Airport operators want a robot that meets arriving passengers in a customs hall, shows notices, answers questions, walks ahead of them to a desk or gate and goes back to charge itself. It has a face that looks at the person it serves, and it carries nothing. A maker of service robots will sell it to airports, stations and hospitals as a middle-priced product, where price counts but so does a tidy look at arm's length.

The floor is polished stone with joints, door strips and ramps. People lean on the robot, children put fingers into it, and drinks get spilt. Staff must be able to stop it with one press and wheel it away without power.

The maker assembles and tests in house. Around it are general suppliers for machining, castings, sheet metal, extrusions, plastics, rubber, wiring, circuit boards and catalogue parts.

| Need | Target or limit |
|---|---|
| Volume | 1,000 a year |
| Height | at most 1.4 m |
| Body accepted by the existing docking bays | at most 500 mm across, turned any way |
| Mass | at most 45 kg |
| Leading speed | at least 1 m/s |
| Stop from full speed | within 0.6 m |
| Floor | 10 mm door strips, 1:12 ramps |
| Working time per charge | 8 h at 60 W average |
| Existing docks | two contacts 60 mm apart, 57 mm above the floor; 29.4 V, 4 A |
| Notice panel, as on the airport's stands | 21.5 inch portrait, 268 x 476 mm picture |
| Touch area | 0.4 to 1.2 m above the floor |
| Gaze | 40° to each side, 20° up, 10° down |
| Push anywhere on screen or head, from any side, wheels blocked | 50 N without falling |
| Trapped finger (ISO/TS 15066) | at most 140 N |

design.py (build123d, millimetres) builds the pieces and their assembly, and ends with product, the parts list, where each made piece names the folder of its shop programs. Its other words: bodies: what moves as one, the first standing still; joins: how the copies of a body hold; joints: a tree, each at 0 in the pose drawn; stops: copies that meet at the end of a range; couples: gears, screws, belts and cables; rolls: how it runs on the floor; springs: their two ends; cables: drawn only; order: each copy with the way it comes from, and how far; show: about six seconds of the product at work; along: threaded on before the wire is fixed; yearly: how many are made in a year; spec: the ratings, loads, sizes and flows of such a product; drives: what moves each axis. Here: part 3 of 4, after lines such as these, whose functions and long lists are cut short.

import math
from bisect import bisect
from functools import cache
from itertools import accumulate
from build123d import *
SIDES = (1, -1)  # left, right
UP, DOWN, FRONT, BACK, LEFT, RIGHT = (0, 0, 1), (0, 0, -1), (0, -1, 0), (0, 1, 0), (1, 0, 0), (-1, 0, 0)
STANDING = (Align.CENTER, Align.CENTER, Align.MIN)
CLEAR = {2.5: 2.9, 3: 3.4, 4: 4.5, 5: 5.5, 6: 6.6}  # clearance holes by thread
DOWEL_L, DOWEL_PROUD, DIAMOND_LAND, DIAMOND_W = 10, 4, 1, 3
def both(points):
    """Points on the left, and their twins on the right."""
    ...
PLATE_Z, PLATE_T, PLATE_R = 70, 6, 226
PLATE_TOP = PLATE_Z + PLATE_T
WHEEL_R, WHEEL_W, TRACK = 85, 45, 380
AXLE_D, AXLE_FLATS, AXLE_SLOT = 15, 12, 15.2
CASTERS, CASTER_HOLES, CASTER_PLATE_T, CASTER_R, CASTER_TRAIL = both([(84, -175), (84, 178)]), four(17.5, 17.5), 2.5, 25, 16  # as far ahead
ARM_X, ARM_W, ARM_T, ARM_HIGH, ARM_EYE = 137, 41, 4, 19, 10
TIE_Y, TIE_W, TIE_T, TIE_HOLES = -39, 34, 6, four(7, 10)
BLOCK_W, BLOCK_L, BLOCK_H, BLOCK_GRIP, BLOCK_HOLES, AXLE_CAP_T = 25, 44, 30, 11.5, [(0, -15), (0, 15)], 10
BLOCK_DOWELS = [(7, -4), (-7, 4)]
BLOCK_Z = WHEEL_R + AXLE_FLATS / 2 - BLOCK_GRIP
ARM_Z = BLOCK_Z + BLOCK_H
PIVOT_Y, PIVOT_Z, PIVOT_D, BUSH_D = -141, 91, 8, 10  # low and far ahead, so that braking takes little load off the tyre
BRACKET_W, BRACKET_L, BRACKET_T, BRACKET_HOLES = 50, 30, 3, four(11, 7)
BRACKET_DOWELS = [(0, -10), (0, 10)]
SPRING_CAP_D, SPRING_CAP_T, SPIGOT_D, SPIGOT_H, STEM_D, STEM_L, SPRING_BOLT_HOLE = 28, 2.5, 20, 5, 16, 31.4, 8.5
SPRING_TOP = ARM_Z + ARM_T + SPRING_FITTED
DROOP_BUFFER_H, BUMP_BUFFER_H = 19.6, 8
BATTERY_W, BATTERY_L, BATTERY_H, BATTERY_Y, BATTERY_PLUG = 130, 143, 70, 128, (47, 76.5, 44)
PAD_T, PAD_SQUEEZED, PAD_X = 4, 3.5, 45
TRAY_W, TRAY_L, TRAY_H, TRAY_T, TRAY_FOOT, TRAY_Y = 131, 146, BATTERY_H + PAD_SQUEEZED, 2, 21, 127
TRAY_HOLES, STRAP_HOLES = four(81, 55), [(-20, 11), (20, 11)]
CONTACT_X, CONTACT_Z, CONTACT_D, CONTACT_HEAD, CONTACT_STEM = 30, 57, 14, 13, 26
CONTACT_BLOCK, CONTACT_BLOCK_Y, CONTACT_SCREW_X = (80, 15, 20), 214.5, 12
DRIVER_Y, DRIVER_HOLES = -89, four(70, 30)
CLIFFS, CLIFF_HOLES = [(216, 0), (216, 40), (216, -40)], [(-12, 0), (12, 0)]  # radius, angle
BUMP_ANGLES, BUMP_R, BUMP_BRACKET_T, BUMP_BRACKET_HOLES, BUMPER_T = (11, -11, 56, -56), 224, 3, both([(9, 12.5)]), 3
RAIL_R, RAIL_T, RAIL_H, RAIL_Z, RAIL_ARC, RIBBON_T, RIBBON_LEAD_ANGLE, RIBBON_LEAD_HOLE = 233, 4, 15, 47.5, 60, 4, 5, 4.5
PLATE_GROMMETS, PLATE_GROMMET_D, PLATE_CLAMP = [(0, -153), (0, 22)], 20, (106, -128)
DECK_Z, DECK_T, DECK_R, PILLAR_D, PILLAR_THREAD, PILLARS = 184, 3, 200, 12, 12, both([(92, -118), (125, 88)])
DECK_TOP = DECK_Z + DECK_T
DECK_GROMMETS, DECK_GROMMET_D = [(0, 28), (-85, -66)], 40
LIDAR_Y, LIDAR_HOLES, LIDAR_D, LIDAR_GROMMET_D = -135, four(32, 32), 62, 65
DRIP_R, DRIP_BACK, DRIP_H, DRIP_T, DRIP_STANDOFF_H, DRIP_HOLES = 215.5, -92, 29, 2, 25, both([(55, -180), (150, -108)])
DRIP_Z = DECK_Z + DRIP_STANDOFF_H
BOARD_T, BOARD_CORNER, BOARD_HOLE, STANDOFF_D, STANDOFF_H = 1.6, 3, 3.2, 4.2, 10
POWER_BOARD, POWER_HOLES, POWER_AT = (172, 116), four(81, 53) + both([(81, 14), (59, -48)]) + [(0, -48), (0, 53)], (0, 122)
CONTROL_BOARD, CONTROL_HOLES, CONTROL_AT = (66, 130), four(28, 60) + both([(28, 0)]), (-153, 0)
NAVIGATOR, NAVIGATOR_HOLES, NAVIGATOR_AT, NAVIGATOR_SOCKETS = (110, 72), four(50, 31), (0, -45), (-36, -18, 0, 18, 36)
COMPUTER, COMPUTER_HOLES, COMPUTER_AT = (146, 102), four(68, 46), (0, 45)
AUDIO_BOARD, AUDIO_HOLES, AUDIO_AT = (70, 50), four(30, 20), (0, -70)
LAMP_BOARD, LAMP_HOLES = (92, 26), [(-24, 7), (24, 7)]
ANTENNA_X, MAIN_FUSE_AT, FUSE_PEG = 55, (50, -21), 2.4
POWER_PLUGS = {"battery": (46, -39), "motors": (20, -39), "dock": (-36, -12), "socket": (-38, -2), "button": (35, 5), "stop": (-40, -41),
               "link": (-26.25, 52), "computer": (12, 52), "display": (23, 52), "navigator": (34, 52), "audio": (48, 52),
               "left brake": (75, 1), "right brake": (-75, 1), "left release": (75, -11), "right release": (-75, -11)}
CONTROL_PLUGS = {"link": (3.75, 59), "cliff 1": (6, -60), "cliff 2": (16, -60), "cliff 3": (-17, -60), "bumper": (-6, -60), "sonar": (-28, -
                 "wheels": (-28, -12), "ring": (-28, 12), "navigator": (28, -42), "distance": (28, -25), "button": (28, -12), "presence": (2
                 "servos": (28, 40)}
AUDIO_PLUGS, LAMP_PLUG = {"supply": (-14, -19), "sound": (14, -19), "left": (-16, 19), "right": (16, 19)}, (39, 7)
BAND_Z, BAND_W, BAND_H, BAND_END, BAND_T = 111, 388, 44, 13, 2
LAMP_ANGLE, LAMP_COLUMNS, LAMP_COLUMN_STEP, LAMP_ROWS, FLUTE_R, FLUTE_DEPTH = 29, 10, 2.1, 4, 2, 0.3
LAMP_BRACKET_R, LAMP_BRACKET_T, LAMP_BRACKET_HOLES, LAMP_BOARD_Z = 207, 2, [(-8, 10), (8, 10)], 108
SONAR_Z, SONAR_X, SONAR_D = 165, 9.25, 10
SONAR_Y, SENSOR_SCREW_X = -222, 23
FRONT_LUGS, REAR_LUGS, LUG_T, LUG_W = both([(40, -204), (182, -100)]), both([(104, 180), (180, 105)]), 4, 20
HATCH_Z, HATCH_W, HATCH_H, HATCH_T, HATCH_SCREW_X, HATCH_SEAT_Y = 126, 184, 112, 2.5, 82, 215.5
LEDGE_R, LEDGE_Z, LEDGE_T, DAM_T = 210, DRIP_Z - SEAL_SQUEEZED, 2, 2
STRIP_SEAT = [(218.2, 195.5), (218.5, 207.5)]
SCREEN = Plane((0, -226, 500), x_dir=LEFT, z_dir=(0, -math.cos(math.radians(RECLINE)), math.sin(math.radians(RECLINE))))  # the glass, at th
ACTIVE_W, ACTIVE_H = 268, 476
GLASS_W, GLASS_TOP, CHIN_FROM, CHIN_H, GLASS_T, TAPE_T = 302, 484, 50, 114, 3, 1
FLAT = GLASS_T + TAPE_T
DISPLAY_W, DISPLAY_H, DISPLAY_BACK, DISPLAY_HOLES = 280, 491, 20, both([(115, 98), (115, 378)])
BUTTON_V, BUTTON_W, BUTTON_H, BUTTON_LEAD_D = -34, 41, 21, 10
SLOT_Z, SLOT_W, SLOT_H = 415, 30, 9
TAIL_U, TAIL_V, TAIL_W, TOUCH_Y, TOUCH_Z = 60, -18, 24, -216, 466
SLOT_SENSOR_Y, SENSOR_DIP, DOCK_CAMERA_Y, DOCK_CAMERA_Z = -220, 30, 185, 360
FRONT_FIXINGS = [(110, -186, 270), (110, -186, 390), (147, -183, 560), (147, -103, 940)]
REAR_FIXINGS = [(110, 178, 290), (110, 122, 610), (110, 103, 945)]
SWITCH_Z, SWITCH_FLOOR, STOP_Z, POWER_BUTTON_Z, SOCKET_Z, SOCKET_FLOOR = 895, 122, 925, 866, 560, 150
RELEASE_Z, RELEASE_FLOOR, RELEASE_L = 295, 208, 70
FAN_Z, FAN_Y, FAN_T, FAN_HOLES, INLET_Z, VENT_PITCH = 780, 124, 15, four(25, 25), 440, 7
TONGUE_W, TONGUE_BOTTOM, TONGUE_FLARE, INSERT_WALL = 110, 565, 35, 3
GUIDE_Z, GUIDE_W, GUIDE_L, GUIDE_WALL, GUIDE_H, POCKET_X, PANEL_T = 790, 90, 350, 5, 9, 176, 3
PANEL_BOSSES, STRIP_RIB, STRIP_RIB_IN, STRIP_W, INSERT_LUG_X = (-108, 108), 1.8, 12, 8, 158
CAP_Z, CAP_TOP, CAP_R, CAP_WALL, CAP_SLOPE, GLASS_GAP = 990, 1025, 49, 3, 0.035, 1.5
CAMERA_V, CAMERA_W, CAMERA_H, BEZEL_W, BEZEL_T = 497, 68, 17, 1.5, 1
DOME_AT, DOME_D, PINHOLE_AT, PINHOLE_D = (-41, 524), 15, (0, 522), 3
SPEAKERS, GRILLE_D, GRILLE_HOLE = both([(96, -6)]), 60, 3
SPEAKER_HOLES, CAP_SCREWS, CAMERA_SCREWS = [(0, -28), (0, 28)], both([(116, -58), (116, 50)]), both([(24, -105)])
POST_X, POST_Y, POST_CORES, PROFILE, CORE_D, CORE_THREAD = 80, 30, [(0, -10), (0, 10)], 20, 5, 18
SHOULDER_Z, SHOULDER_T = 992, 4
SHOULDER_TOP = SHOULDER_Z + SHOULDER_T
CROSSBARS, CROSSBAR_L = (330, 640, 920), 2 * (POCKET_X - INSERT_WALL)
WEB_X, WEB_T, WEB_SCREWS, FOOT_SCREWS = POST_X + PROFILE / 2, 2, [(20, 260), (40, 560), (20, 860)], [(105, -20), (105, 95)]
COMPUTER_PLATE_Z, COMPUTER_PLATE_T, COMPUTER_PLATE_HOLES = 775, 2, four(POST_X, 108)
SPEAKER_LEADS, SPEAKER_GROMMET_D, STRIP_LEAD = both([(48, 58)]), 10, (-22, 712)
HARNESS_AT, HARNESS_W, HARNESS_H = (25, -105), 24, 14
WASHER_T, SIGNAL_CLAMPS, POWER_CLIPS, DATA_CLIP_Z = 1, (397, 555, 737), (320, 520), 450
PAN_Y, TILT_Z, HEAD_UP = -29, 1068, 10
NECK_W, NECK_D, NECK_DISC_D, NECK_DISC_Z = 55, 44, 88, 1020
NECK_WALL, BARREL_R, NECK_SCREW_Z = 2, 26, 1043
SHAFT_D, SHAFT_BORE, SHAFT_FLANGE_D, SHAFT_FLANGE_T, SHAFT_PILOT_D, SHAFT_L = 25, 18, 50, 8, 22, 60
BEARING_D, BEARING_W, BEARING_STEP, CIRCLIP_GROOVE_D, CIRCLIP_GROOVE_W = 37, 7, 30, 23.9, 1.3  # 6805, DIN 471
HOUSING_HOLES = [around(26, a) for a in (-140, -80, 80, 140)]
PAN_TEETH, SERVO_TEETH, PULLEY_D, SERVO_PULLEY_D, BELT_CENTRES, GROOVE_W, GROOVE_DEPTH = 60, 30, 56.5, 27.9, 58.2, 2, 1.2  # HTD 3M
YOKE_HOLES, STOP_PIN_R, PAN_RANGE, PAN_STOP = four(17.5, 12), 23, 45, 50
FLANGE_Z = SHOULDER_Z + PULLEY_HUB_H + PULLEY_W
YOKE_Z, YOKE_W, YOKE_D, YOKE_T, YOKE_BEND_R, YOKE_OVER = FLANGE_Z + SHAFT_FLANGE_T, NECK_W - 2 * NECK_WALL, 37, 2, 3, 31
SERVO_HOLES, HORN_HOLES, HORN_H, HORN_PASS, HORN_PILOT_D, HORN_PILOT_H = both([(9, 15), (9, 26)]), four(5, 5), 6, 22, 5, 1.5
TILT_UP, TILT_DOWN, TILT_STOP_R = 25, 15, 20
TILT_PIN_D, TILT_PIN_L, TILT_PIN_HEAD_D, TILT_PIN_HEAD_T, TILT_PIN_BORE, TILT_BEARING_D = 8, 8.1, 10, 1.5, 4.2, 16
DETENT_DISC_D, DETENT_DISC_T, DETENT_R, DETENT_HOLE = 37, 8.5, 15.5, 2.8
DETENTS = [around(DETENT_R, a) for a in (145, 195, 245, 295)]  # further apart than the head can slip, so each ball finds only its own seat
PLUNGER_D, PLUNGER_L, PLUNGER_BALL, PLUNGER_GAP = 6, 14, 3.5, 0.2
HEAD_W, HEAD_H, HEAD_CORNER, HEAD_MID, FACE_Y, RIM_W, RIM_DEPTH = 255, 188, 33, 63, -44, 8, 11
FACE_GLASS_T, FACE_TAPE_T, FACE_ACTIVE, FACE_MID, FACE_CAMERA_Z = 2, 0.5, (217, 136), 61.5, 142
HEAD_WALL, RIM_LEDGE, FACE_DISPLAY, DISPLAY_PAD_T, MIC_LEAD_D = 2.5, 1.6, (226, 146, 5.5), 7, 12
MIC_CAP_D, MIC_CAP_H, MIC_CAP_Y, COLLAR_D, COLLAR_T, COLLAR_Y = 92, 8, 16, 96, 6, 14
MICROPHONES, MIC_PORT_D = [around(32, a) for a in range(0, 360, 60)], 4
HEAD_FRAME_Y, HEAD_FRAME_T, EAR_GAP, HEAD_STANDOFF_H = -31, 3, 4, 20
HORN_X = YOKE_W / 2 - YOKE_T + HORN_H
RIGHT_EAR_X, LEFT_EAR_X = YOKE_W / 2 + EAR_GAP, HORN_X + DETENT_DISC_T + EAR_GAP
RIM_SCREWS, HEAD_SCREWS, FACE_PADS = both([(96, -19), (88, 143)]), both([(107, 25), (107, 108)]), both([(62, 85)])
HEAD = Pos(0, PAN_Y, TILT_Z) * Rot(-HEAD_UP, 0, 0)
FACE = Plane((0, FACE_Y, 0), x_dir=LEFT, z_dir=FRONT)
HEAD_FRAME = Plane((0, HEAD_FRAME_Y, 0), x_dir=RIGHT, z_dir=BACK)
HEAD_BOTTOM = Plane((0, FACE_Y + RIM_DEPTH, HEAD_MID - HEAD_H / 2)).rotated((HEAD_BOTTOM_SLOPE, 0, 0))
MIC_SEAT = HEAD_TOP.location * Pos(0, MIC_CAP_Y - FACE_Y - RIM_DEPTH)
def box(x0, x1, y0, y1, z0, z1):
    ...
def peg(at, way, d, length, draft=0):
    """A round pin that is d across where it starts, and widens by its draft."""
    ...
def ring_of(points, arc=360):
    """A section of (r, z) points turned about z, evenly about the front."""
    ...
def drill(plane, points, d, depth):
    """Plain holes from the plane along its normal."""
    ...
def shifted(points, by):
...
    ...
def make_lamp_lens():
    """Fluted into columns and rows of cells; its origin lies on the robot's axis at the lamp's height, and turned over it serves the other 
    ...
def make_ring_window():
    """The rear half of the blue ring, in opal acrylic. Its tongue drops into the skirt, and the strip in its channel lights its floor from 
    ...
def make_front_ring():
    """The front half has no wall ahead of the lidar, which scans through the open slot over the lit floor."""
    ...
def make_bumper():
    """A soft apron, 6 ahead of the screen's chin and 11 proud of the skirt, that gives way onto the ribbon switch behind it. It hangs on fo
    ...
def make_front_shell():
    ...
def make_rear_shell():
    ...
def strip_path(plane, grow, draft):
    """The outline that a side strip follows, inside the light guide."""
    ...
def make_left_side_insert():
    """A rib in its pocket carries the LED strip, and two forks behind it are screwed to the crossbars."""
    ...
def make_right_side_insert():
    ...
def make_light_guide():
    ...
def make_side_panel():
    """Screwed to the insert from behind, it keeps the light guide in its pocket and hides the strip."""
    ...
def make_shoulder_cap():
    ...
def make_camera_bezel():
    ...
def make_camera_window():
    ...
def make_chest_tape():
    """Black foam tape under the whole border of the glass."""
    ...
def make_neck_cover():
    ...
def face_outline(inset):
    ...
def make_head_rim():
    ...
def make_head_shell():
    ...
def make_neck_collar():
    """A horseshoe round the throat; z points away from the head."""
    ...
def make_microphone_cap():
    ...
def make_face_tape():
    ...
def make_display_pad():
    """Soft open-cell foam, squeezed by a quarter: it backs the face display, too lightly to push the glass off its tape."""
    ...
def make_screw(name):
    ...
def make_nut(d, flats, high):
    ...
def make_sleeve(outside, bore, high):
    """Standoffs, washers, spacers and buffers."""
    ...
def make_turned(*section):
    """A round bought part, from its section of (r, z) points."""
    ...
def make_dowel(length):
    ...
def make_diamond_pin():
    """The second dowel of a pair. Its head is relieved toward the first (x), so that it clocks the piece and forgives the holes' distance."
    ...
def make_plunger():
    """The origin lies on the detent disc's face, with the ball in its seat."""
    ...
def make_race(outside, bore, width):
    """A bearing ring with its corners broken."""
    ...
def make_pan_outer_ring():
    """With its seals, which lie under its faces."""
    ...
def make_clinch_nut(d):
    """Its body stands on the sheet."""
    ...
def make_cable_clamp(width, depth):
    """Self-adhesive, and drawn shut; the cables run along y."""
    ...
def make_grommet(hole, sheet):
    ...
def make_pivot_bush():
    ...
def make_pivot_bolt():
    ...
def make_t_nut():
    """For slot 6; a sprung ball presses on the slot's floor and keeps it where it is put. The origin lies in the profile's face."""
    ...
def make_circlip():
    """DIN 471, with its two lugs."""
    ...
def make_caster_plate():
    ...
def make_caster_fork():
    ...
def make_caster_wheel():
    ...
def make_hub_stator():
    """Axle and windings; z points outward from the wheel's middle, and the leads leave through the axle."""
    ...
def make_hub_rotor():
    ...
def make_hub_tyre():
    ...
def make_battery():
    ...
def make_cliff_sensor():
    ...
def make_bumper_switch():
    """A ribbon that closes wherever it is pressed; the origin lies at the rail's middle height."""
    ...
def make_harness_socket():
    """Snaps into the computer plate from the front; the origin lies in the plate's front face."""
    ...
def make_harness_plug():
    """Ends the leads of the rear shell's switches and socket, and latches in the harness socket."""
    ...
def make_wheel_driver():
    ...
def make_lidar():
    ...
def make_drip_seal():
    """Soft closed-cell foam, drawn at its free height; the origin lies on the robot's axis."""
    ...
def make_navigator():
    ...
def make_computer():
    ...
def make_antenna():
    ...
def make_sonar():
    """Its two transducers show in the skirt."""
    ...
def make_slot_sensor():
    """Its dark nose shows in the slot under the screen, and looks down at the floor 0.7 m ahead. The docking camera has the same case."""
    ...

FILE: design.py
@cache
def make_ring_strip():
    """Stuck round the ring's inner wall, it shines outward."""
    with BuildPart() as strip:
        add(ring_of([*STRIP_SEAT, *[(r + 2, z) for r, z in STRIP_SEAT[::-1]]], 172))
    return strip.part


@cache
def make_side_strip():
    """Stuck round the insert's rib, it shines into the light guide all the way round."""
    with BuildPart() as strip:
        add(strip_path(Plane.XY, 2, -0.6) - strip_path(Plane.XY, 0, -0.6))
    return strip.part


def make_chest_display():
    """It shows through the glass."""
    with BuildPart() as display:
        add(box(-DISPLAY_W / 2, DISPLAY_W / 2, (ACTIVE_H - DISPLAY_H) / 2, (ACTIVE_H + DISPLAY_H) / 2, -DISPLAY_BACK, -FLAT - 1))
        add(box(-50, 50, 330, 420, -DISPLAY_BACK - 8, -DISPLAY_BACK))  # its scaler and backlight driver
        drill(Plane.XY.offset(-DISPLAY_BACK), DISPLAY_HOLES, 4, 8)
    return display.part


def make_chest_glass():
    with BuildPart() as glass:
        with BuildSketch():
            add(glass_outline())
            with Locations((0, BUTTON_V)):
                SlotOverall(BUTTON_W + 1, BUTTON_H + 1, mode=Mode.SUBTRACT)
        extrude(amount=-GLASS_T)
    return glass.part


def make_touch_controller():
    with BuildPart() as controller:
        add([box(-28, 28, -12, 12, -BOARD_T, 0), box(-13, 13, 6, 12, -4.5, 0), box(-5, 5, -12, -5, -7, 0)])  # sockets for the tail and the USB lead
        drill(Plane.XY.offset(-BOARD_T), both([(SENSOR_SCREW_X, 0)]), BOARD_HOLE, BOARD_T)
    return controller.part


def make_call_button():
    """As it shows."""
    with BuildPart() as button:
        with BuildSketch():
            SlotOverall(BUTTON_W, BUTTON_H)
        extrude(amount=FLAT + 1)
        fillet(button.edges().group_by(Axis.Z)[-1], 1)
    return button.part


def make_brow_camera():
    """Three lenses and a projector show through the window; the origin lies on its top, between the screws."""
    lens_z = on_screen(0, CAMERA_V).Z - SHOULDER_Z
    with BuildPart() as camera:
        add(box(-32, 32, -11, 8, -13, 0))
        add([peg((x, -11, lens_z), FRONT, d, 2) for x, d in ((-23, 7), (-4, 9), (11, 5), (23, 7))])
        drill(Plane.XY.offset(-5.5), both([(CAMERA_SCREWS[0][0], 0)]), 3, 5.5)
    return camera.part


def make_presence_sensor():
    """Its dome shows in the brow."""
    with BuildPart() as sensor:
        add(peg((0, 4, 0), FRONT, DOME_D, 4.5))
        with Locations((0, 4.2, 0)):
            Sphere(8.9)
        add(peg((0, 20, 0), FRONT, DOME_D, 40), mode=Mode.INTERSECT)
        add(peg(SCREEN.z_dir * -CAP_WALL + Vector(0, 0.13, 0.62), -SCREEN.z_dir, DOME_D + 2.6, 10))
    return sensor.part


@cache
def make_speaker():
    with BuildPart() as speaker:
        with BuildSketch():
            SlotOverall(66, 10, rotation=90)
        extrude(amount=2)
        Cylinder(22, 20, align=STANDING)
        add(ring_of([(0, 17), (6, 16), (18, 20), (0, 20)]), mode=Mode.SUBTRACT)
        drill(Plane.XY, SPEAKER_HOLES, CLEAR[3], 2)
    return speaker.part


def make_fan():
    with BuildPart() as fan:
        with BuildSketch():
            RectangleRounded(60, 60, 4)
            Circle(28.5, mode=Mode.SUBTRACT)
            Circle(13)
            with PolarLocations(21, 7):
                Rectangle(20, 1.5, rotation=25)
        extrude(amount=FAN_T)
        drill(Plane.XY, FAN_HOLES, 4.3, FAN_T)
    return fan.part


def make_stop_button():
    return make_turned((0, -38), (10, -38), (10, -14), (11, -14), (11, 0), (15, 0), (15, 6), (10, 7), (10, 13), (20, 15), (20, 20), (14, 25), (0, 27))


def make_power_button():
    return make_turned((0, -26), (8, -26), (8, -14), (9.5, -14), (9.5, 0), (11, 0), (10.5, 2), (8, 2), (8, 1.5), (0, 1.5))


def make_release_switch():
    return make_turned((0, -RELEASE_L), (10, -RELEASE_L), (10, -14), (11, -14), (11, 0), (15, 0), (14, 6), (9, 6), (9, 11), (0, 11))


def make_charge_socket():
    return make_turned((0, -18), (6, -18), (6, -10), (8, -10), (8, 0), (9.5, 0), (9.5, 2), (8, 2), (8, 6), (6.5, 6), (6.5, -2), (0, -2))


@cache
def make_servo_case():
    """The origin lies in its face, on the output axis."""
    with BuildPart() as case:
        add(box(-12.3, 12.3, -10.2, 35, -35, 0))
        fillet(case.edges().filter_by(Axis.Z), 2)
        drill(Plane.XY.offset(-5), [(0, 0)], 6.1, 5)
        drill(Plane.XY.offset(-5.5), SERVO_HOLES, 2.5, 5.5)
    return case.part


@cache
def make_servo_horn():
    with BuildPart() as horn:
        add([peg((0, 0, 0.2), UP, 20, HORN_H - 0.2), peg((0, 0, -5), UP, 6, 6), peg((0, 0, HORN_H), UP, HORN_PILOT_D - 0.1, HORN_PILOT_H)])
        chamfer(horn.edges().sort_by(Axis.Z)[-1], 0.5)
        drill(Plane.XY, HORN_HOLES, 2.5, HORN_H)
    return horn.part


def make_servo_pulley():
    with BuildPart() as pulley:
        add(make_turned((0, 0), (10, 0), (10, 2), (16, 2), (16, 3), (SERVO_PULLEY_D / 2, 3), (SERVO_PULLEY_D / 2, 11), (16, 11), (16, 12), (0, 12)))
        add(tooth_grooves(SERVO_PULLEY_D, SERVO_TEETH, 8).moved(Pos(0, 0, 3)), mode=Mode.SUBTRACT)
        drill(Plane.XY, HORN_HOLES, CLEAR[2.5], 12)
        drill(Plane.XY, [(0, 0)], HORN_PILOT_D, HORN_PILOT_H + 0.5)
    return pulley.part


def make_pan_belt():
    lean = math.asin((PULLEY_D - SERVO_PULLEY_D) / 2 / BELT_CENTRES)
    with BuildPart() as belt:
        for thick, mode in ((1.2, Mode.ADD), (0, Mode.SUBTRACT)):
            wheels = [(0, PULLEY_D / 2 + thick), (BELT_CENTRES, SERVO_PULLEY_D / 2 + thick)]
            (a, b), (c, d) = ([(side * r * math.cos(lean), y + r * math.sin(lean)) for y, r in wheels] for side in SIDES)
            with BuildSketch():
                with BuildLine():
                    Line(a, b)
                    ThreePointArc(b, (0, BELT_CENTRES + wheels[1][1]), d)
                    Line(d, c)
                    ThreePointArc(c, (0, -wheels[0][1]), a)
                make_face()
            extrude(amount=6, dir=UP, mode=mode)
    return belt.part


def make_tilt_bearing_outer():
    return make_turned((5.3, 1.1), (9, 1.1), (9, 0), (TILT_BEARING_D / 2, 0), (TILT_BEARING_D / 2, -3.9), (5.3, -3.9))


def make_face_glass():
    """As it shows."""
    with BuildPart() as glass:
        extrude(face_outline(RIM_W), -FACE_GLASS_T)
    return glass.part


def make_face_display():
    """It shows through the glass."""
    with BuildPart() as display:
        Box(*FACE_DISPLAY, align=(Align.CENTER, Align.CENTER, Align.MAX))
    return display.part


def make_face_camera():
    """Its lens shows over the face."""
    return make_turned((0, -1), (2.2, -1), (2.2, 0), (4, 0), (4, -8), (0, -8))


def make_microphone_array():
    with BuildPart() as array:
        Cylinder(38, 3.6, align=STANDING)  # on its foam gasket
        add([peg((*at, 0), UP, 3, 4.6) for at in MICROPHONES])
    return array.part


# ---------------------------------------------------------------- places

def facing(point, way):
    return Plane(point, z_dir=way).location


def level(points, z, way=UP):
    return [facing((x, y, z), way) for x, y in points]


def upon(place, points, z=0, way=UP):
    """Places on a part's own face."""
    return [place * at for at in level(points, z, way)]


def forward(point):
    return Plane(point, x_dir=LEFT, z_dir=FRONT).location


def backward(point):
    return Plane(point, x_dir=RIGHT, z_dir=BACK).location


def outward(side, x, y, z):
    return Plane((side * x, y, z), x_dir=(0, side, 0), z_dir=(side, 0, 0)).location


BOARD_Z = DECK_Z + STANDOFF_H
POWER_PLACE, CONTROL_PLACE, NAVIGATOR_PLACE = (Pos(*at, BOARD_Z) for at in (POWER_AT, CONTROL_AT, NAVIGATOR_AT))
COMPUTER_PLATE = backward((0, POST_Y + PROFILE, COMPUTER_PLATE_Z))
COMPUTER_PLACE, AUDIO_PLACE = (COMPUTER_PLATE * Pos(*at, STANDOFF_H) for at in (COMPUTER_AT, AUDIO_AT))
LAMP_BRACKETS = [radial(LAMP_BRACKET_R, side * LAMP_ANGLE, PLATE_TOP) for side in SIDES]
LAMP_PLACES = [at * forward((0, LAMP_BRACKET_T - STANDOFF_H, LAMP_BOARD_Z - PLATE_TOP)) for at in LAMP_BRACKETS]
BATTERY_PLACE = Pos(0, BATTERY_Y, PLATE_TOP)
STRAP_PLACE = backward((0, TRAY_Y + TRAY_L / 2, PLATE_TOP + TRAY_H))
SONAR_PLACE, SLOT_SENSOR_PLACE = forward((0, SONAR_Y, SONAR_Z)), forward((0, SLOT_SENSOR_Y, SLOT_Z))
FAN_PLACE, DOCK_CAMERA_PLACE = forward((0, FAN_Y, FAN_Z)), backward((0, DOCK_CAMERA_Y, DOCK_CAMERA_Z))
HARNESS_PLACE, TOUCH_PLACE = COMPUTER_PLATE * Pos(*HARNESS_AT), forward((TAIL_U, TOUCH_Y, TOUCH_Z))
WHEELS = [outward(side, TRACK / 2, 0, WHEEL_R) for side in SIDES]
PAN_SERVO = Pos(0, PAN_Y + BELT_CENTRES, SHOULDER_Z)
TILT_SERVO = outward(1, YOKE_W / 2 - YOKE_T, PAN_Y, TILT_Z)
TILT_HORN = HEAD * outward(1, YOKE_W / 2 - YOKE_T, 0, 0)
DETENT_PLACE = TILT_HORN * Pos(0, 0, HORN_H)
TILT_BEARINGS = [outward(side, x + HEAD_FRAME_T, PAN_Y, TILT_Z) for side, x in ((-1, RIGHT_EAR_X), (1, LEFT_EAR_X))]
TILT_PINS = [outward(side, x + TILT_PIN_L, PAN_Y, TILT_Z) for side, x in ((-1, YOKE_W / 2), (1, HORN_X + DETENT_DISC_T))]
PLUNGERS = upon(DETENT_PLACE, DETENTS, DETENT_DISC_T)
HEAD_FRAME_PLACE, FACE_PLACE = HEAD * HEAD_FRAME.location, HEAD * FACE.location
COLLAR_PLACE = HEAD * HEAD_BOTTOM.location * Pos(0, COLLAR_Y - FACE_Y - RIM_DEPTH) * Rot(180, 0, 0)
PAN_BEARINGS = [Pos(0, PAN_Y, SHOULDER_Z - BEARING_W - k * BEARING_STEP) for k in (1, 0)]
CROSSBAR_NUTS = [forward((side * POST_X, POST_Y - PROFILE, z)) for z in CROSSBARS for side in SIDES]
WEB_NUTS = [outward(side, WEB_X, y, z) for y, z in WEB_SCREWS for side in SIDES]
COMPUTER_PLATE_NUTS = sorted([COMPUTER_PLATE * Pos(*p) for p in COMPUTER_PLATE_HOLES], key=lambda at: at.position.Z)
INSERT_NUTS = [Plane((side * INSERT_LUG_X, PROFILE / 2, z), x_dir=(0, 0, -side), z_dir=BACK).location for side in SIDES for z in CROSSBARS[1:]]
RAIL_FIXINGS = [radial(BUMP_R, angle) * forward((0, 0, RAIL_Z)) for angle in BUMP_ANGLES]
SLOT_WASHERS = [at * Pos(0, 0, t) for nuts, t in ((WEB_NUTS, WEB_T), (COMPUTER_PLATE_NUTS, COMPUTER_PLATE_T), (INSERT_NUTS, LUG_T)) for at in nuts]
POST_CLIPS = [*[backward((side * POST_X, POST_Y + PROFILE, z)) for z in POWER_CLIPS for side in SIDES],
              *[outward(-side, PROFILE / 2 - POST_X, POST_Y, DATA_CLIP_Z) for side in SIDES]]
PANEL_PARTS = {"Stop button": (SWITCH_FLOOR, STOP_Z, 22), "Power button": (SWITCH_FLOOR, POWER_BUTTON_Z, 19), "Charge socket": (SOCKET_FLOOR, SOCKET_Z, 16),
               "Free-wheel switch": (RELEASE_FLOOR, RELEASE_Z, 22)}

# Each kind of screw: its size and its places, with z pointing out of the work. Machine screws go in with thread lock, or through plastic with a dry nylon patch
SCREWS = {
    "Caster screw": ("ISO7380 M4x8", level(CASTER_SCREWS, PLATE_Z - CASTER_PLATE_T, DOWN)),
    "Axle screw": ("ISO4762 M6x45", level([p for at in both([(ARM_X, 0)]) for p in shifted(BLOCK_HOLES, at)], ARM_Z + ARM_T)),
    "Pivot bracket screw": ("ISO7380 M5x8", level(BRACKET_SCREWS, PLATE_TOP + BRACKET_T)),
    "Cross tie screw": ("ISO7380 M5x10", level(TIE_SCREWS, ARM_Z + ARM_T + TIE_T)),
    "Spring bolt": ("ISO4017 M8x110", level(SPRINGS, SPRING_TOP + SPRING_CAP_T)),
    "Cliff sensor screw": ("ISO7380 M3x6", level(CLIFF_SCREWS, PLATE_Z - 2, DOWN)),
    "Bumper screw": ("ISO7380 M4x10", level(BUMPER_SCREWS, PLATE_Z - BUMPER_T - BUMP_BRACKET_T, DOWN)),
    "Rail screw": ("ISO7380 M4x16", [p for at in RAIL_FIXINGS for p in upon(at, [(0, 0)], -BUMP_BRACKET_T, DOWN)]),
    "Contact block screw": ("ISO7380 M4x25", level(CONTACT_SCREWS, PLATE_Z - CONTACT_BLOCK[2], DOWN)),
    "Wheel driver screw": ("ISO7380 M4x8", level(DRIVER_SCREWS, PLATE_TOP + 2)),

    "Tray screw": ("ISO7380 M4x6", level(TRAY_SCREWS, PLATE_TOP + TRAY_T)),
    "Strap screw": ("ISO7380 M4x8", upon(STRAP_PLACE, STRAP_HOLES, TRAY_T)),
    "Lamp bracket screw": ("ISO7380 M4x6", level(LAMP_BRACKET_SCREWS, PLATE_TOP + LAMP_BRACKET_T)),
    "Lamp board screw": ("ISO7380 M3x6", [p for at in LAMP_PLACES for p in upon(at, LAMP_HOLES, BOARD_T)]),
    "Pillar screw": ("ISO7380 M5x16", level(PILLARS, PLATE_Z, DOWN)),
    "Deck screw": ("ISO7380 M5x12", level(PILLARS, DECK_TOP)),
    "Lidar screw": ("ISO7380 M3x20", level(shifted(LIDAR_HOLES, (0, LIDAR_Y)), DECK_TOP + 16)),
    "Drip tray screw": ("ISO7380 M3x6", level(DRIP_HOLES, DRIP_Z + DRIP_T)),
    "Deck board screw": ("ISO7380 M3x6", level(DECK_STANDOFFS, BOARD_Z + BOARD_T)),
    "Sonar screw": ("TAPPING 2.9x9.5", upon(SONAR_PLACE, both([(SENSOR_SCREW_X, 0)]), -BOARD_T, DOWN)),
    "Skirt screw": ("ISO7380 M4x8", level(FRONT_LUGS + REAR_LUGS, PLATE_TOP + LUG_T)),
    "Hatch screw": ("TAPPING 3.5x13", [facing(at, BACK) for at in both([(HATCH_SCREW_X, HATCH_SEAT_Y, HATCH_Z)])]),
    "Post screw": ("ISO4762 M6x20", level(POST_SCREWS, PLATE_Z, DOWN)),
    "Crossbar screw": ("ISO7380 M5x25", [at * Pos(0, 0, PROFILE) for at in CROSSBAR_NUTS]),
    "Screen bracket screw": ("ISO7380 M5x8", [at * Pos(0, 0, WEB_T + WASHER_T) for at in WEB_NUTS]),
    "Foot screw": ("ISO7380 M5x8", level(both(FOOT_SCREWS), DECK_TOP + WEB_T)),
    "Display screw": ("ISO7380 M4x8", upon(SCREEN.location, DISPLAY_HOLES, -DISPLAY_BACK - WEB_T, DOWN)),
    "Computer plate screw": ("ISO7380 M5x8", [at * Pos(0, 0, COMPUTER_PLATE_T + WASHER_T) for at in COMPUTER_PLATE_NUTS]),
    "Computer screw": ("ISO7380 M3x6", upon(COMPUTER_PLATE, COMPUTER_STANDOFFS, STANDOFF_H + BOARD_T)),
    "Shoulder plate screw": ("ISO7380 M6x16", level(POST_SCREWS, SHOULDER_TOP)),
    "Pan housing screw": ("ISO7380 M4x10", level(shifted(HOUSING_HOLES, (0, PAN_Y)), SHOULDER_TOP)),
    "Pan servo screw": ("ISO7380 M2.5x8", upon(PAN_SERVO, SERVO_HOLES, SHOULDER_T)),
    "Servo pulley screw": ("ISO7380 M2.5x16", upon(PAN_SERVO, HORN_HOLES, HORN_H + 12)),
    "Yoke screw": ("ISO7380 M3x20", level(shifted(YOKE_HOLES, (0, PAN_Y)), YOKE_Z + YOKE_T)),
    "Tilt servo screw": ("ISO7380 M2.5x6", upon(TILT_SERVO, SERVO_HOLES, YOKE_T)),
    "Speaker screw": ("ISO7380 M3x6", level([p for at in SPEAKERS for p in shifted(SPEAKER_HOLES, at)], SHOULDER_TOP + 2)),
    "Camera screw": ("ISO7380 M3x8", level(CAMERA_SCREWS, SHOULDER_TOP)),
    "Slot sensor screw": ("TAPPING 2.9x9.5", [p for at in (SLOT_SENSOR_PLACE, DOCK_CAMERA_PLACE) for p in upon(at, both([(SENSOR_SCREW_X, 0)]), -BOARD_T, DOWN)]),
    "Touch controller screw": ("TAPPING 2.9x9.5", upon(TOUCH_PLACE, both([(SENSOR_SCREW_X, 0)]), -BOARD_T, DOWN)),
    "Front shell screw": ("TAPPING 3.5x13", [facing((x, y + WEB_T, z), BACK) for x, y, z in both(FRONT_FIXINGS)]),
    "Side insert screw": ("ISO7380 M5x10", [at * Pos(0, 0, LUG_T + WASHER_T) for at in INSERT_NUTS]),
    "Side panel screw": ("TAPPING 2.9x9.5", [outward(-side, INSERT_WALL - POCKET_X, 0, GUIDE_Z + z) for side in SIDES for z in PANEL_BOSSES]),
    "Cap screw": ("TAPPING 3.5x13", level(CAP_SCREWS, SHOULDER_Z, DOWN)),
    "Neck cover screw": ("ISO7380 M3x6", [outward(side, NECK_W / 2, PAN_Y, NECK_SCREW_Z) for side in SIDES]),
    "Tilt horn screw": ("ISO7380 M2.5x12", upon(DETENT_PLACE, HORN_HOLES, DETENT_DISC_T)),
    "Tilt pin screw": ("ISO7380 M4x16", [at * Pos(0, 0, TILT_PIN_HEAD_T) for at in TILT_PINS]),
    "Tilt stop screw": ("ISO7380 M5x10", [HEAD * outward(-1, RIGHT_EAR_X + HEAD_FRAME_T, 0, TILT_STOP_R)]),
    "Rim screw": ("TAPPING 2.9x9.5", upon(HEAD_FRAME_PLACE, RIM_SCREWS, HEAD_FRAME_T)),
    "Head shell screw": ("ISO7380 M3x8", upon(HEAD_FRAME_PLACE, HEAD_SCREWS, HEAD_STANDOFF_H + HEAD_WALL)),
    "Fan screw": ("TAPPING 3.5x22", upon(FAN_PLACE, FAN_HOLES, FAN_T)),
    "Rear shell screw": ("ISO7380 M4x8", [facing((x, y + 3, z), BACK) for x, y, z in both(REAR_FIXINGS)]),
}


def screws(name):
    size, places = SCREWS[name]
    return [at * make_screw(size) for at in places]


def pinned(holes, at, z, k):
    """On both sides, the place of a pair's first (0) or second (1) pin, which stands proud of z with its x along the pair."""
    along = Vector(holes[1]) - Vector(holes[0])
    return [Plane((*shifted(holes, middle)[k], z + DOWEL_PROUD - DOWEL_L), x_dir=along, z_dir=UP).location for middle in both([at])]


def each(places, piece):
    return [at * piece for at in places]


if __name__ == "__main__":
    standoff = make_sleeve(STANDOFF_D, 3, STANDOFF_H)
    halves = [Location(), Rot(0, 0, 180)]
    assembly = Compound(children=[
        Pos(0, 0, PLATE_Z) * make_base_plate(),  # Base plate-1
        *each([Pos(*at, PLATE_Z) for at in PLATE_GROMMETS], make_grommet(PLATE_GROMMET_D, PLATE_T)),  # Plate grommet
        *each([Pos(*at, PLATE_Z) for at in CASTERS], make_caster_plate()),  # Caster plate
        *each([Pos(*at, PLATE_Z) for at in CASTERS], make_caster_fork()),  # Caster fork
        *each([outward(1, x, y + CASTER_TRAIL, CASTER_R) for x, y in CASTERS], make_caster_wheel()),  # Caster wheel
        *each(WHEELS, make_hub_stator()),  # Hub motor stator
        *each(WHEELS, make_hub_rotor()),  # Hub motor rotor
        *each(WHEELS, make_hub_tyre()),  # Hub motor tyre
        *each([Pos(side * ARM_X, 0, ARM_Z) for side in SIDES], make_swing_arm()),  # Swing arm
        *each([Pos(side * ARM_X, 0, BLOCK_Z) for side in SIDES], make_axle_block()),  # Axle block
        *each(pinned(BLOCK_DOWELS, (ARM_X, 0), ARM_Z, 0), make_dowel(DOWEL_L)),  # Block dowel
        *each(pinned(BLOCK_DOWELS, (ARM_X, 0), ARM_Z, 1), make_diamond_pin()),  # Block diamond pin
        Pos(0, 0, ARM_Z + ARM_T) * make_cross_tie(),  # Cross tie-1
        *each([Pos(side * ARM_X, 0, WHEEL_R - AXLE_FLATS / 2 - AXLE_CAP_T) for side in SIDES], make_axle_cap()),  # Axle cap
        *each([Pos(side * ARM_X) * outward(face, ARM_W / 2, PIVOT_Y, PIVOT_Z) for side in SIDES for face in SIDES], make_pivot_bush()),  # Pivot bush
        *each([Pos(side * ARM_X, PIVOT_Y, PLATE_TOP) for side in SIDES], make_pivot_bracket()),  # Pivot bracket
        *each(pinned(BRACKET_DOWELS, (ARM_X, PIVOT_Y), PLATE_TOP, 0), make_dowel(DOWEL_L)),  # Bracket dowel
        *each(pinned(BRACKET_DOWELS, (ARM_X, PIVOT_Y), PLATE_TOP, 1), make_diamond_pin()),  # Bracket diamond pin
        *each([Pos(side * ARM_X) * outward(-side, BRACKET_W / 2, PIVOT_Y, PIVOT_Z) for side in SIDES], make_pivot_bolt()),  # Pivot bolt
        *each([outward(side, ARM_X + BRACKET_W / 2, PIVOT_Y, PIVOT_Z) for side in SIDES], make_nut(6, 10, 7)),  # Pivot nut
        *each(level(SPRINGS, ARM_Z + ARM_T), make_wheel_spring()),  # Wheel spring
        *each(level(SPRINGS, SPRING_TOP + SPRING_CAP_T, DOWN), make_spring_cap()),  # Spring cap
        *each(level(SPRINGS, PLATE_TOP), make_sleeve(20, 7.7, DROOP_BUFFER_H)),  # Droop buffer
        *each(level(SPRINGS, SPRING_TOP - STEM_L, DOWN), make_sleeve(STEM_D, 7.7, BUMP_BUFFER_H)),  # Bump buffer
        *each(level(SPRINGS, PLATE_Z, DOWN), make_nut(8, 13, 6.8)),  # Spring lock nut
        *each([radial(*at, PLATE_Z) for at in CLIFFS], make_cliff_sensor()),  # Cliff sensor
        *each([Plane((*at, PLATE_Z), x_dir=BACK, z_dir=DOWN).location for at in both([PLATE_CLAMP])], make_cable_clamp(PROFILE, 13)),  # Plate cable clamp
        *each([radial(BUMP_R, angle, PLATE_Z - BUMPER_T - BUMP_BRACKET_T) for angle in BUMP_ANGLES], make_switch_bracket()),  # Switch bracket
        *each(RAIL_FIXINGS, make_sleeve(8, 4.3, RAIL_R - BUMP_R)),  # Rail spacer
        Pos(0, 0, RAIL_Z) * make_bumper_rail(),  # Bumper rail-1
        Pos(0, 0, RAIL_Z) * make_bumper_switch(),  # Bumper switch-1
        Location() * make_bumper(),  # Bumper-1
        Pos(0, CONTACT_BLOCK_Y, PLATE_Z) * make_contact_block(),  # Contact block-1
        *each([facing((side * CONTACT_X, CONTACT_BLOCK_Y + CONTACT_BLOCK[1] / 2, CONTACT_Z), BACK) for side in SIDES], make_dock_contact()),  # Dock contact
        *each([forward((side * CONTACT_X, CONTACT_BLOCK_Y - CONTACT_BLOCK[1] / 2, CONTACT_Z)) for side in SIDES], make_nut(5, 8, 6.2)),  # Contact nut
        Pos(0, DRIVER_Y, PLATE_TOP) * make_wheel_driver(),  # Wheel driver-1
        Pos(0, TRAY_Y, PLATE_TOP + TRAY_H) * make_battery_tray(),  # Battery tray-1
        *each(upon(STRAP_PLACE, STRAP_HOLES, -TRAY_T, DOWN), make_clinch_nut(4)),  # Strap nut
        *each([Pos(side * PAD_X, BATTERY_Y - 20, PLATE_TOP + TRAY_H - PAD_T) for side in SIDES], make_battery_pad()),  # Battery pad
        BATTERY_PLACE * make_battery(),  # Battery-1
        STRAP_PLACE * make_battery_strap(),  # Battery strap-1
        *each(LAMP_BRACKETS, make_lamp_bracket()),  # Lamp bracket
        *each([p for at in LAMP_PLACES for p in upon(at, LAMP_HOLES, -STANDOFF_H)], standoff),  # Lamp standoff
        *each(LAMP_PLACES, make_lamp_board()),  # Lamp board
        *each(level(PILLARS, PLATE_TOP), make_deck_pillar()),  # Deck pillar
        Pos(0, 0, DECK_Z) * make_deck(),  # Deck-1
        *each(level(DECK_GROMMETS, DECK_Z), make_grommet(DECK_GROMMET_D, DECK_T)),  # Deck grommet
        *each(level(DECK_STANDOFFS, DECK_Z), standoff),  # Deck standoff
        *each(level(both(FOOT_SCREWS), DECK_Z, DOWN), make_clinch_nut(5)),  # Foot nut
        Pos(0, LIDAR_Y, DECK_TOP) * make_lidar(),  # Lidar-1
        *each(level(DRIP_HOLES, DECK_Z), make_sleeve(STANDOFF_D, 3, DRIP_STANDOFF_H)),  # Drip tray standoff
        Pos(0, 0, DRIP_Z) * make_drip_tray(),  # Drip tray-1
        Pos(0, LIDAR_Y, DRIP_Z) * make_grommet(LIDAR_GROMMET_D, DRIP_T),  # Lidar grommet-1
        Pos(0, 0, LEDGE_Z) * make_drip_seal(),  # Drip tray seal-1
        POWER_PLACE * make_power_board(),  # Power board-1
        CONTROL_PLACE * make_controller_board(),  # Controller board-1
        NAVIGATOR_PLACE * make_navigator(),  # Navigation computer-1
        Location() * make_front_skirt(),  # Front skirt-1
        Location() * make_rear_skirt(),  # Rear skirt-1
        Location() * make_battery_hatch(),  # Battery hatch-1
        Location() * make_lamp_band(),  # Lamp band-1
        *each([Pos(0, 0, BAND_Z) * Rot(0, turn, 0) for turn in (0, 180)], make_lamp_lens()),  # Lamp lens
        SONAR_PLACE * make_sonar(),  # Ultrasonic sensor-1
        Location() * make_front_ring(),  # Front ring-1
        halves[1] * make_ring_window(),  # Ring window-1
        *each(halves, make_ring_strip()),  # Ring LED strip
        *each([Pos(side * POST_X, POST_Y, PLATE_TOP) for side in SIDES], make_post()),  # Post
        *each([Pos(0, 0, z) * Rot(0, 90, 0) for z in CROSSBARS], make_crossbar()),  # Crossbar
        *each(CROSSBAR_NUTS + WEB_NUTS + COMPUTER_PLATE_NUTS + INSERT_NUTS, make_t_nut()),  # Slot nut
        Plane.YZ.offset(WEB_X).location * make_left_screen_bracket(),  # Left screen bracket-1
        Plane.YZ.offset(-WEB_X).location * make_right_screen_bracket(),  # Right screen bracket-1
        *each([facing((x, y - WEB_T, z), FRONT) for x, y, z in both(REAR_FIXINGS)], make_clinch_nut(4)),  # Rear shell nut
        *each(SLOT_WASHERS, make_sleeve(10, 5.3, WASHER_T)),  # Slot washer
        *each([outward(-1, WEB_X + WEB_T, -35, z) for z in SIGNAL_CLAMPS], make_cable_clamp(40, 8)),  # Flat cable clamp
        *each(POST_CLIPS, make_cable_clamp(PROFILE, 13)),  # Post cable clamp
        SCREEN.location * make_chest_display(),  # Chest display-1
        COMPUTER_PLATE * make_computer_plate(),  # Computer plate-1
        *each(upon(COMPUTER_PLATE, COMPUTER_STANDOFFS), standoff),  # Computer standoff
        COMPUTER_PLACE * make_computer(),  # Interaction computer-1
        *each([COMPUTER_PLACE * facing((side * ANTENNA_X, COMPUTER[1] / 2, 7), BACK) for side in SIDES], make_antenna()),  # Antenna
        AUDIO_PLACE * make_audio_board(),  # Audio board-1
        HARNESS_PLACE * make_harness_socket(),  # Harness socket-1
        HARNESS_PLACE * make_harness_plug(),  # Harness plug-1
        Pos(0, 0, SHOULDER_Z) * make_shoulder_plate(),  # Shoulder plate-1
        *each(level(SPEAKER_LEADS, SHOULDER_Z), make_grommet(SPEAKER_GROMMET_D, SHOULDER_T)),  # Shoulder grommet
        *each([Pos(*at, SHOULDER_TOP) for at in SPEAKERS], make_speaker()),  # Speaker
        Pos(0, CAMERA_SCREWS[0][1], SHOULDER_Z) * make_brow_camera(),  # Brow camera-1
        Pos(0, PAN_Y, SHOULDER_Z) * make_pan_housing(),  # Pan housing-1
        *each(PAN_BEARINGS, make_pan_outer_ring()),  # Pan bearing outer ring
        *each(PAN_BEARINGS, make_race(28.8, SHAFT_D, BEARING_W)),  # Pan bearing inner ring
        Pos(0, PAN_Y, SHOULDER_Z - BEARING_STEP) * make_bearing_spacer(),  # Bearing spacer-1
        Pos(0, PAN_Y, FLANGE_Z) * make_pan_shaft(),  # Pan shaft-1
        Pos(0, PAN_Y, FLANGE_Z - CIRCLIP_DOWN - 1.2) * make_circlip(),  # Pan circlip-1
        Pos(0, PAN_Y, FLANGE_Z) * make_pan_pulley(),  # Pan pulley-1
        Pos(0, PAN_Y - STOP_PIN_R, SHOULDER_Z + 1) * make_dowel(16),  # Pan stop pin-1
        *each([PAN_SERVO, TILT_SERVO], make_servo_case()),  # Servo case
        *each([PAN_SERVO, TILT_HORN], make_servo_horn()),  # Servo horn
        PAN_SERVO * Pos(0, 0, HORN_H) * make_servo_pulley(),  # Servo pulley-1
        Pos(0, PAN_Y, SHOULDER_Z + HORN_H + 4) * make_pan_belt(),  # Pan belt-1
        Pos(0, PAN_Y, YOKE_Z) * make_yoke(),  # Yoke-1
        *each([outward(-side, YOKE_T - YOKE_W / 2, PAN_Y, NECK_SCREW_Z) for side in SIDES], make_clinch_nut(3)),  # Neck cover nut
        *each([Pos(0, PAN_Y, TILT_Z) * half for half in halves], make_neck_cover()),  # Neck cover
        *each(TILT_PINS, make_tilt_pin()),  # Tilt pin
        outward(1, YOKE_T - YOKE_W / 2, PAN_Y, TILT_Z) * make_clinch_nut(4),  # Tilt pin nut-1
        HEAD * outward(1, -RIGHT_EAR_X, 0, TILT_STOP_R) * make_clinch_nut(5),  # Tilt stop nut-1
        *each(TILT_BEARINGS, make_tilt_bearing_outer()),  # Tilt bearing outer ring
        *each([at * Pos(0, 0, -3.9) for at in TILT_BEARINGS], make_race(10.5, TILT_PIN_D, 5)),  # Tilt bearing inner ring
        DETENT_PLACE * make_detent_disc(),  # Detent disc-1
        *each(PLUNGERS, make_plunger()),  # Ball plunger
        *each([at * Pos(0, 0, EAR_GAP + HEAD_FRAME_T) for at in PLUNGERS], make_nut(PLUNGER_D, 10, 3)),  # Plunger nut
        Location() * make_front_shell(),  # Front shell-1
        SCREEN.offset(-FLAT).location * make_chest_tape(),  # Chest glass tape-1
        SCREEN.location * make_chest_glass(),  # Chest glass-1
        SCREEN.location * Pos(0, BUTTON_V, -FLAT) * make_call_button(),  # Call button-1
        SLOT_SENSOR_PLACE * make_slot_sensor(),  # Distance sensor-1
        TOUCH_PLACE * make_touch_controller(),  # Touch controller-1
        Location() * make_rear_shell(),  # Rear shell-1
        FAN_PLACE * make_fan(),  # Fan-1
        DOCK_CAMERA_PLACE * make_slot_sensor(),  # Docking camera-1
        facing((0, SWITCH_FLOOR, STOP_Z), BACK) * make_stop_button(),  # Stop button-1
        forward((0, SWITCH_FLOOR - 3, STOP_Z)) * make_nut(22, 27, 5),  # Stop button nut-1
        facing((0, SWITCH_FLOOR, POWER_BUTTON_Z), BACK) * make_power_button(),  # Power button-1
        forward((0, SWITCH_FLOOR - 3, POWER_BUTTON_Z)) * make_nut(19, 22, 5),  # Power button nut-1
        facing((0, SOCKET_FLOOR, SOCKET_Z), BACK) * make_charge_socket(),  # Charge socket-1
        forward((0, SOCKET_FLOOR - 3, SOCKET_Z)) * make_nut(16, 19, 5),  # Charge socket nut-1
        facing((0, RELEASE_FLOOR, RELEASE_Z), BACK) * make_release_switch(),  # Free-wheel switch-1
        forward((0, RELEASE_FLOOR - 3, RELEASE_Z)) * make_nut(22, 27, 5),  # Free-wheel switch nut-1
        Location() * make_left_side_insert(),  # Left side insert-1
        Location() * make_right_side_insert(),  # Right side insert-1
        *each([outward(side, POCKET_X, 0, GUIDE_Z) for side in SIDES], make_side_strip()),  # Side LED strip
        *each([outward(side, POCKET_X, 0, GUIDE_Z) for side in SIDES], make_light_guide()),  # Light guide
        *each([outward(side, POCKET_X + GUIDE_H, 0, GUIDE_Z) for side in SIDES], make_side_panel()),  # Side panel
        Location() * make_shoulder_cap(),  # Shoulder cap-1
        SCREEN.location * Pos(0, CAMERA_V) * make_camera_bezel(),  # Camera bezel-1
        SCREEN.location * Pos(0, CAMERA_V) * make_camera_window(),  # Camera window-1
        Pos(on_screen(*DOME_AT)) * make_presence_sensor(),  # Presence sensor-1
        HEAD_FRAME_PLACE * make_head_frame(),  # Head frame-1
        *each(upon(HEAD_FRAME_PLACE, HEAD_SCREWS), make_sleeve(STANDOFF_D, 3, HEAD_STANDOFF_H)),  # Head standoff
        *each([HEAD_FRAME_PLACE * Pos(*at, -DISPLAY_PAD_T) for at in FACE_PADS], make_display_pad()),  # Display pad
        HEAD * make_head_rim(),  # Head rim-1
        FACE_PLACE * Pos(0, 0, -FACE_GLASS_T - FACE_TAPE_T) * make_face_tape(),  # Face glass tape-1
        FACE_PLACE * make_face_glass(),  # Face glass-1
        FACE_PLACE * Pos(0, FACE_MID, -FACE_GLASS_T - FACE_TAPE_T) * make_face_display(),  # Face display-1
        FACE_PLACE * Pos(0, FACE_CAMERA_Z, -FACE_GLASS_T - FACE_TAPE_T) * make_face_camera(),  # Face camera-1
        HEAD * make_head_shell(),  # Head shell-1
        COLLAR_PLACE * make_neck_collar(),  # Neck collar-1
        HEAD * MIC_SEAT * make_microphone_array(),  # Microphone array-1
        HEAD * MIC_SEAT * make_microphone_cap(),  # Microphone cap-1
        *screws("Caster screw"),  # Caster screw
        *screws("Axle screw"),  # Axle screw
        *screws("Pivot bracket screw"),  # Pivot bracket screw
        *screws("Cross tie screw"),  # Cross tie screw
        *screws("Spring bolt"),  # Spring bolt
        *screws("Cliff sensor screw"),  # Cliff sensor screw
        *screws("Bumper screw"),  # Bumper screw
        *screws("Rail screw"),  # Rail screw
        *screws("Contact block screw"),  # Contact block screw
        *screws("Wheel driver screw"),  # Wheel driver screw
        *screws("Tray screw"),  # Tray screw
        *screws("Strap screw"),  # Strap screw
        *screws("Lamp bracket screw"),  # Lamp bracket screw
        *screws("Lamp board screw"),  # Lamp board screw
        *screws("Pillar screw"),  # Pillar screw
        *screws("Deck screw"),  # Deck screw
        *screws("Lidar screw"),  # Lidar screw
        *screws("Drip tray screw"),  # Drip tray screw
        *screws("Deck board screw"),  # Deck board screw
        *screws("Sonar screw"),  # Sonar screw
        *screws("Skirt screw"),  # Skirt screw
        *screws("Hatch screw"),  # Hatch screw
        *screws("Post screw"),  # Post screw
        *screws("Crossbar screw"),  # Crossbar screw
        *screws("Screen bracket screw"),  # Screen bracket screw
        *screws("Foot screw"),  # Foot screw
        *screws("Display screw"),  # Display screw
        *screws("Computer plate screw"),  # Computer plate screw
        *screws("Computer screw"),  # Computer screw
        *screws("Shoulder plate screw"),  # Shoulder plate screw
        *screws("Pan housing screw"),  # Pan housing screw
        *screws("Pan servo screw"),  # Pan servo screw
        *screws("Servo pulley screw"),  # Servo pulley screw
        *screws("Yoke screw"),  # Yoke screw
        *screws("Tilt servo screw"),  # Tilt servo screw
        *screws("Speaker screw"),  # Speaker screw
        *screws("Camera screw"),  # Camera screw
        *screws("Slot sensor screw"),  # Slot sensor screw
        *screws("Touch controller screw"),  # Touch controller screw
        *screws("Front shell screw"),  # Front shell screw
        *screws("Side insert screw"),  # Side insert screw
        *screws("Side panel screw"),  # Side panel screw
        *screws("Cap screw"),  # Cap screw
        *screws("Neck cover screw"),  # Neck cover screw
        *screws("Tilt horn screw"),  # Tilt horn screw
        *screws("Tilt pin screw"),  # Tilt pin screw
        *screws("Tilt stop screw"),  # Tilt stop screw
        *screws("Rim screw"),  # Rim screw
        *screws("Head shell screw"),  # Head shell screw
        *screws("Fan screw"),  # Fan screw
        *screws("Rear shell screw"),  # Rear shell screw
    ])

# ---------------------------------------------------------------- cables

def lead(d, colour, *corners):
    """A cable past its corners, each rounded to 3.3 diameters. None keeps a coordinate, and a corner off the frame names its body last."""
    bodies, points, through = [], [], []
    for corner in corners:
        x, y, z, body = (*corner, "frame")[:4]
        points.append(Vector([new if new is not None else tuple(points[-1])[k] for k, new in enumerate((x, y, z))]))
        bodies.append(body)
    ways = [(b - a).normalized() for a, b in zip(points, points[1:])]
    for body, point, before, after in zip(bodies, points, [ways[0], *ways], [*ways, ways[-1]]):
        reach = 3.3 * d * math.tan(math.radians(before.get_angle(after)) / 2)
        ends = [(point - before * reach, before), (point + after * reach, after)] if reach > 0.01 else [(point, after)]
        through += [[body, vector(at), vector(way)] for at, way in ends]
    return {"d": d, "finish": f"{colour} rubber", "through": through}


def vector(v):
    return [round(c, 4) + 0.0 for c in v]


def spot(place, *at):
    return (place * Pos(*at)).position


def in_head(*at):
    return (*spot(HEAD, *at), "head")


def rise(plug, z, aside=(0, 0)):
    """Out of a plug on the deck, and up to a height."""
    return plug + Vector(aside), (_, _, z)


def drop(plug, aside=(0, 0)):
    """Over to a plug on the deck, and down into it."""
    return (plug.X + aside[0], plug.Y + aside[1], _), plug + Vector(aside)


def down_to_base(plug, z, lane, low, aside=(0, 0)):
    """From the controller through its grommet."""
    return *rise(CONTROL[plug], z, aside), (*shifted([lane], DECK_GROMMETS[1])[0], _), (_, _, low)


def into_side_strip(side):
    """Through the insert's floor, and through the notch in its rib."""
    return (side * 140, *STRIP_LEAD), (side * (POCKET_X + STRIP_W / 2), _, _), (_, STRIP_RIB_IN - GUIDE_W / 2, _)


def up_the_neck(bore, y):
    """Through the pan shaft, then past the tilt servo's back."""
    return (bore[0], PAN_Y + bore[1], _), (_, _, YOKE_Z + 5, "neck"), (NECK_LANE_X, PAN_Y + y, TILT_Z - 16, "neck")


_, IN_PLUG, NECK_LANE_X, OVER_PLATE = None, BOARD_T + 2, -15, 901
POWER, CONTROL, AUDIO = ({name: spot(place, *at, IN_PLUG) for name, at in plugs.items()}
                         for place, plugs in ((POWER_PLACE, POWER_PLUGS), (CONTROL_PLACE, CONTROL_PLUGS), (AUDIO_PLACE, AUDIO_PLUGS)))
DRIVER_PORT = {x: Vector(x, DRIVER_Y + 48, PLATE_TOP + 8) for x in (-46, -15, 15, 46)}
SERIAL_PORT, ETHERNET_PORT, LIDAR_PORT, CAMERA_PORT, SUPPLY_PORT = (spot(NAVIGATOR_PLACE, x, 28, 14) for x in NAVIGATOR_SOCKETS)
LOWER_PORT, UPPER_PORT = ({x: spot(COMPUTER_PLACE, -x, y, z) for x in xs} for xs, y, z in (((-50, -30, -10, 10, 50), -51, 7.5), ((-30, -10, 10, 30), 51, 5)))
CLIFF_ENDS = [[spot(radial(*at, PLATE_Z), 0, y, -5) for y in (22, 6)] for at in CLIFFS]
HARNESS_IN, HARNESS_OUT = ([spot(HARNESS_PLACE, x, 0, z) for x in (-6, 0, 6)] for z in (-10, 22))  # power button, charge socket, stop button
LAMP_ENDS = [[spot(at, *LAMP_PLUG, z) for z in (-17, -2)] for at in LAMP_PLACES]

CABLES = [
    # Battery, charging and the two switches
    lead(7, "red", spot(BATTERY_PLACE, *BATTERY_PLUG), (_, _, 190), (64, 198, 248), (60, 130, _), *drop(POWER["battery"])),
    *[lead(3, colour, (side * CONTACT_X, 196, CONTACT_Z), (_, 170, _), (side * 3, 70, 62), (_, 22, _), (_, _, 100), (*lane, 150), (_, _, z), *drop(POWER["dock"], (side * 2, 0)))
      for side, colour, lane, z in ((1, "red", (-1, 41), 216), (-1, "black", (-6, 40), 216))],
    lead(4, "black", *rise(POWER["button"], 222), (76, 58, _), (_, _, 570), (40, _, 595), (HARNESS_IN[0].X, 22, 620), (_, _, HARNESS_IN[0].Z), HARNESS_IN[0]),
    *[lead(4, colour, *rise(POWER[name], z), (x, 58, _), (_, _, high), (-45, _, high + 25), (end.X, 22, 620), (_, _, end.Z), end)
      for name, colour, z, x, high, end in (("socket", "black", 226, -75, 550, HARNESS_IN[1]), ("stop", "yellow", 218, -85, 560, HARNESS_IN[2]))],
    # From the harness plug each hangs in a loop, so that the rear shell stands 240 off while it is plugged in
    lead(4, "black", HARNESS_OUT[0], (_, 88, _), (_, _, 520), (60, 100, _), (_, _, 835), (0, _, _), (_, _, POWER_BUTTON_Z - 8)),
    lead(4, "black", HARNESS_OUT[1], (_, 88, _), (_, _, 430), (0, 112, _), (_, _, SOCKET_Z), (_, SOCKET_FLOOR - 18, _)),
    lead(4, "yellow", HARNESS_OUT[2], (_, 88, _), (_, _, 520), (-70, 92, _), (_, _, 892), (0, _, _), (_, _, STOP_Z - 10)),
    # Wheels
    lead(7, "red", *rise(POWER["motors"], 230), (-7, 28, _), (_, _, 150), (-15, 5, DRIVER_PORT[-15].Z), DRIVER_PORT[-15]),
    *[lead(6, "black", (side * (ARM_X - 10), 0, WHEEL_R, "drive axle"), (side * 112, _, _, "drive axle"), (side * 84, _, 94), (side * 52, _, DRIVER_PORT[46].Z), DRIVER_PORT[side * 46] + Vector(side * 6, 0))
      for side in SIDES],
    *[lead(5, "black", DRIVER_PORT[side * 46] - Vector(side * 6, 0), (_, -6, _), (_, _, 125), (*lane, 160), (_, _, z), (side * 30, 100, _), *drop(POWER[f"{name} brake"]))
      for side, name, lane, z in ((1, "left", (9, 32), 236), (-1, "right", (4, 17), 244))],
    # The free-wheel switch's two leads hang in loops, like the rear shell's others
    *[lead(5, "black", (side * 10, RELEASE_FLOOR - RELEASE_L + 12, RELEASE_Z), (side * 36, _, _), (_, _, 400), *drop(POWER[f"{name} release"])) for side, name in zip(SIDES, ("left", "right"))],
    lead(2.5, "grey", (0, RELEASE_FLOOR - 40, RELEASE_Z + 10), (_, _, 325), (-20, 160, 345), (_, SOCKET_FLOOR - 14, 520), (_, _, SOCKET_Z), (-6, _, _)),
    lead(3, "grey", *down_to_base("wheels", 221, (0, 8), 145), (15, -5, 130), (_, _, DRIVER_PORT[15].Z), DRIVER_PORT[15]),
    # Supplies
    lead(6, "black", *rise(POWER["link"], 222), (-153, 135, _), *drop(CONTROL["link"])),
    lead(3, "black", *rise(POWER["navigator"], 228), (62, 130, _), (_, 50, _), *drop(SUPPLY_PORT)),
    lead(4, "black", *rise(POWER["computer"], 256), (86, 58, _), (_, _, 745), *drop(LOWER_PORT[50])),
    lead(3, "black", *rise(POWER["audio"], 240), (81, 58, _), (_, _, 620), (AUDIO["supply"].X, 84, _), (_, _, AUDIO["supply"].Z), AUDIO["supply"]),
    lead(4, "black", *rise(POWER["display"], 264), (66, 30, _), (_, _, 830), on_screen(35, 350, 60), on_screen(35, 350, DISPLAY_BACK + 8)),
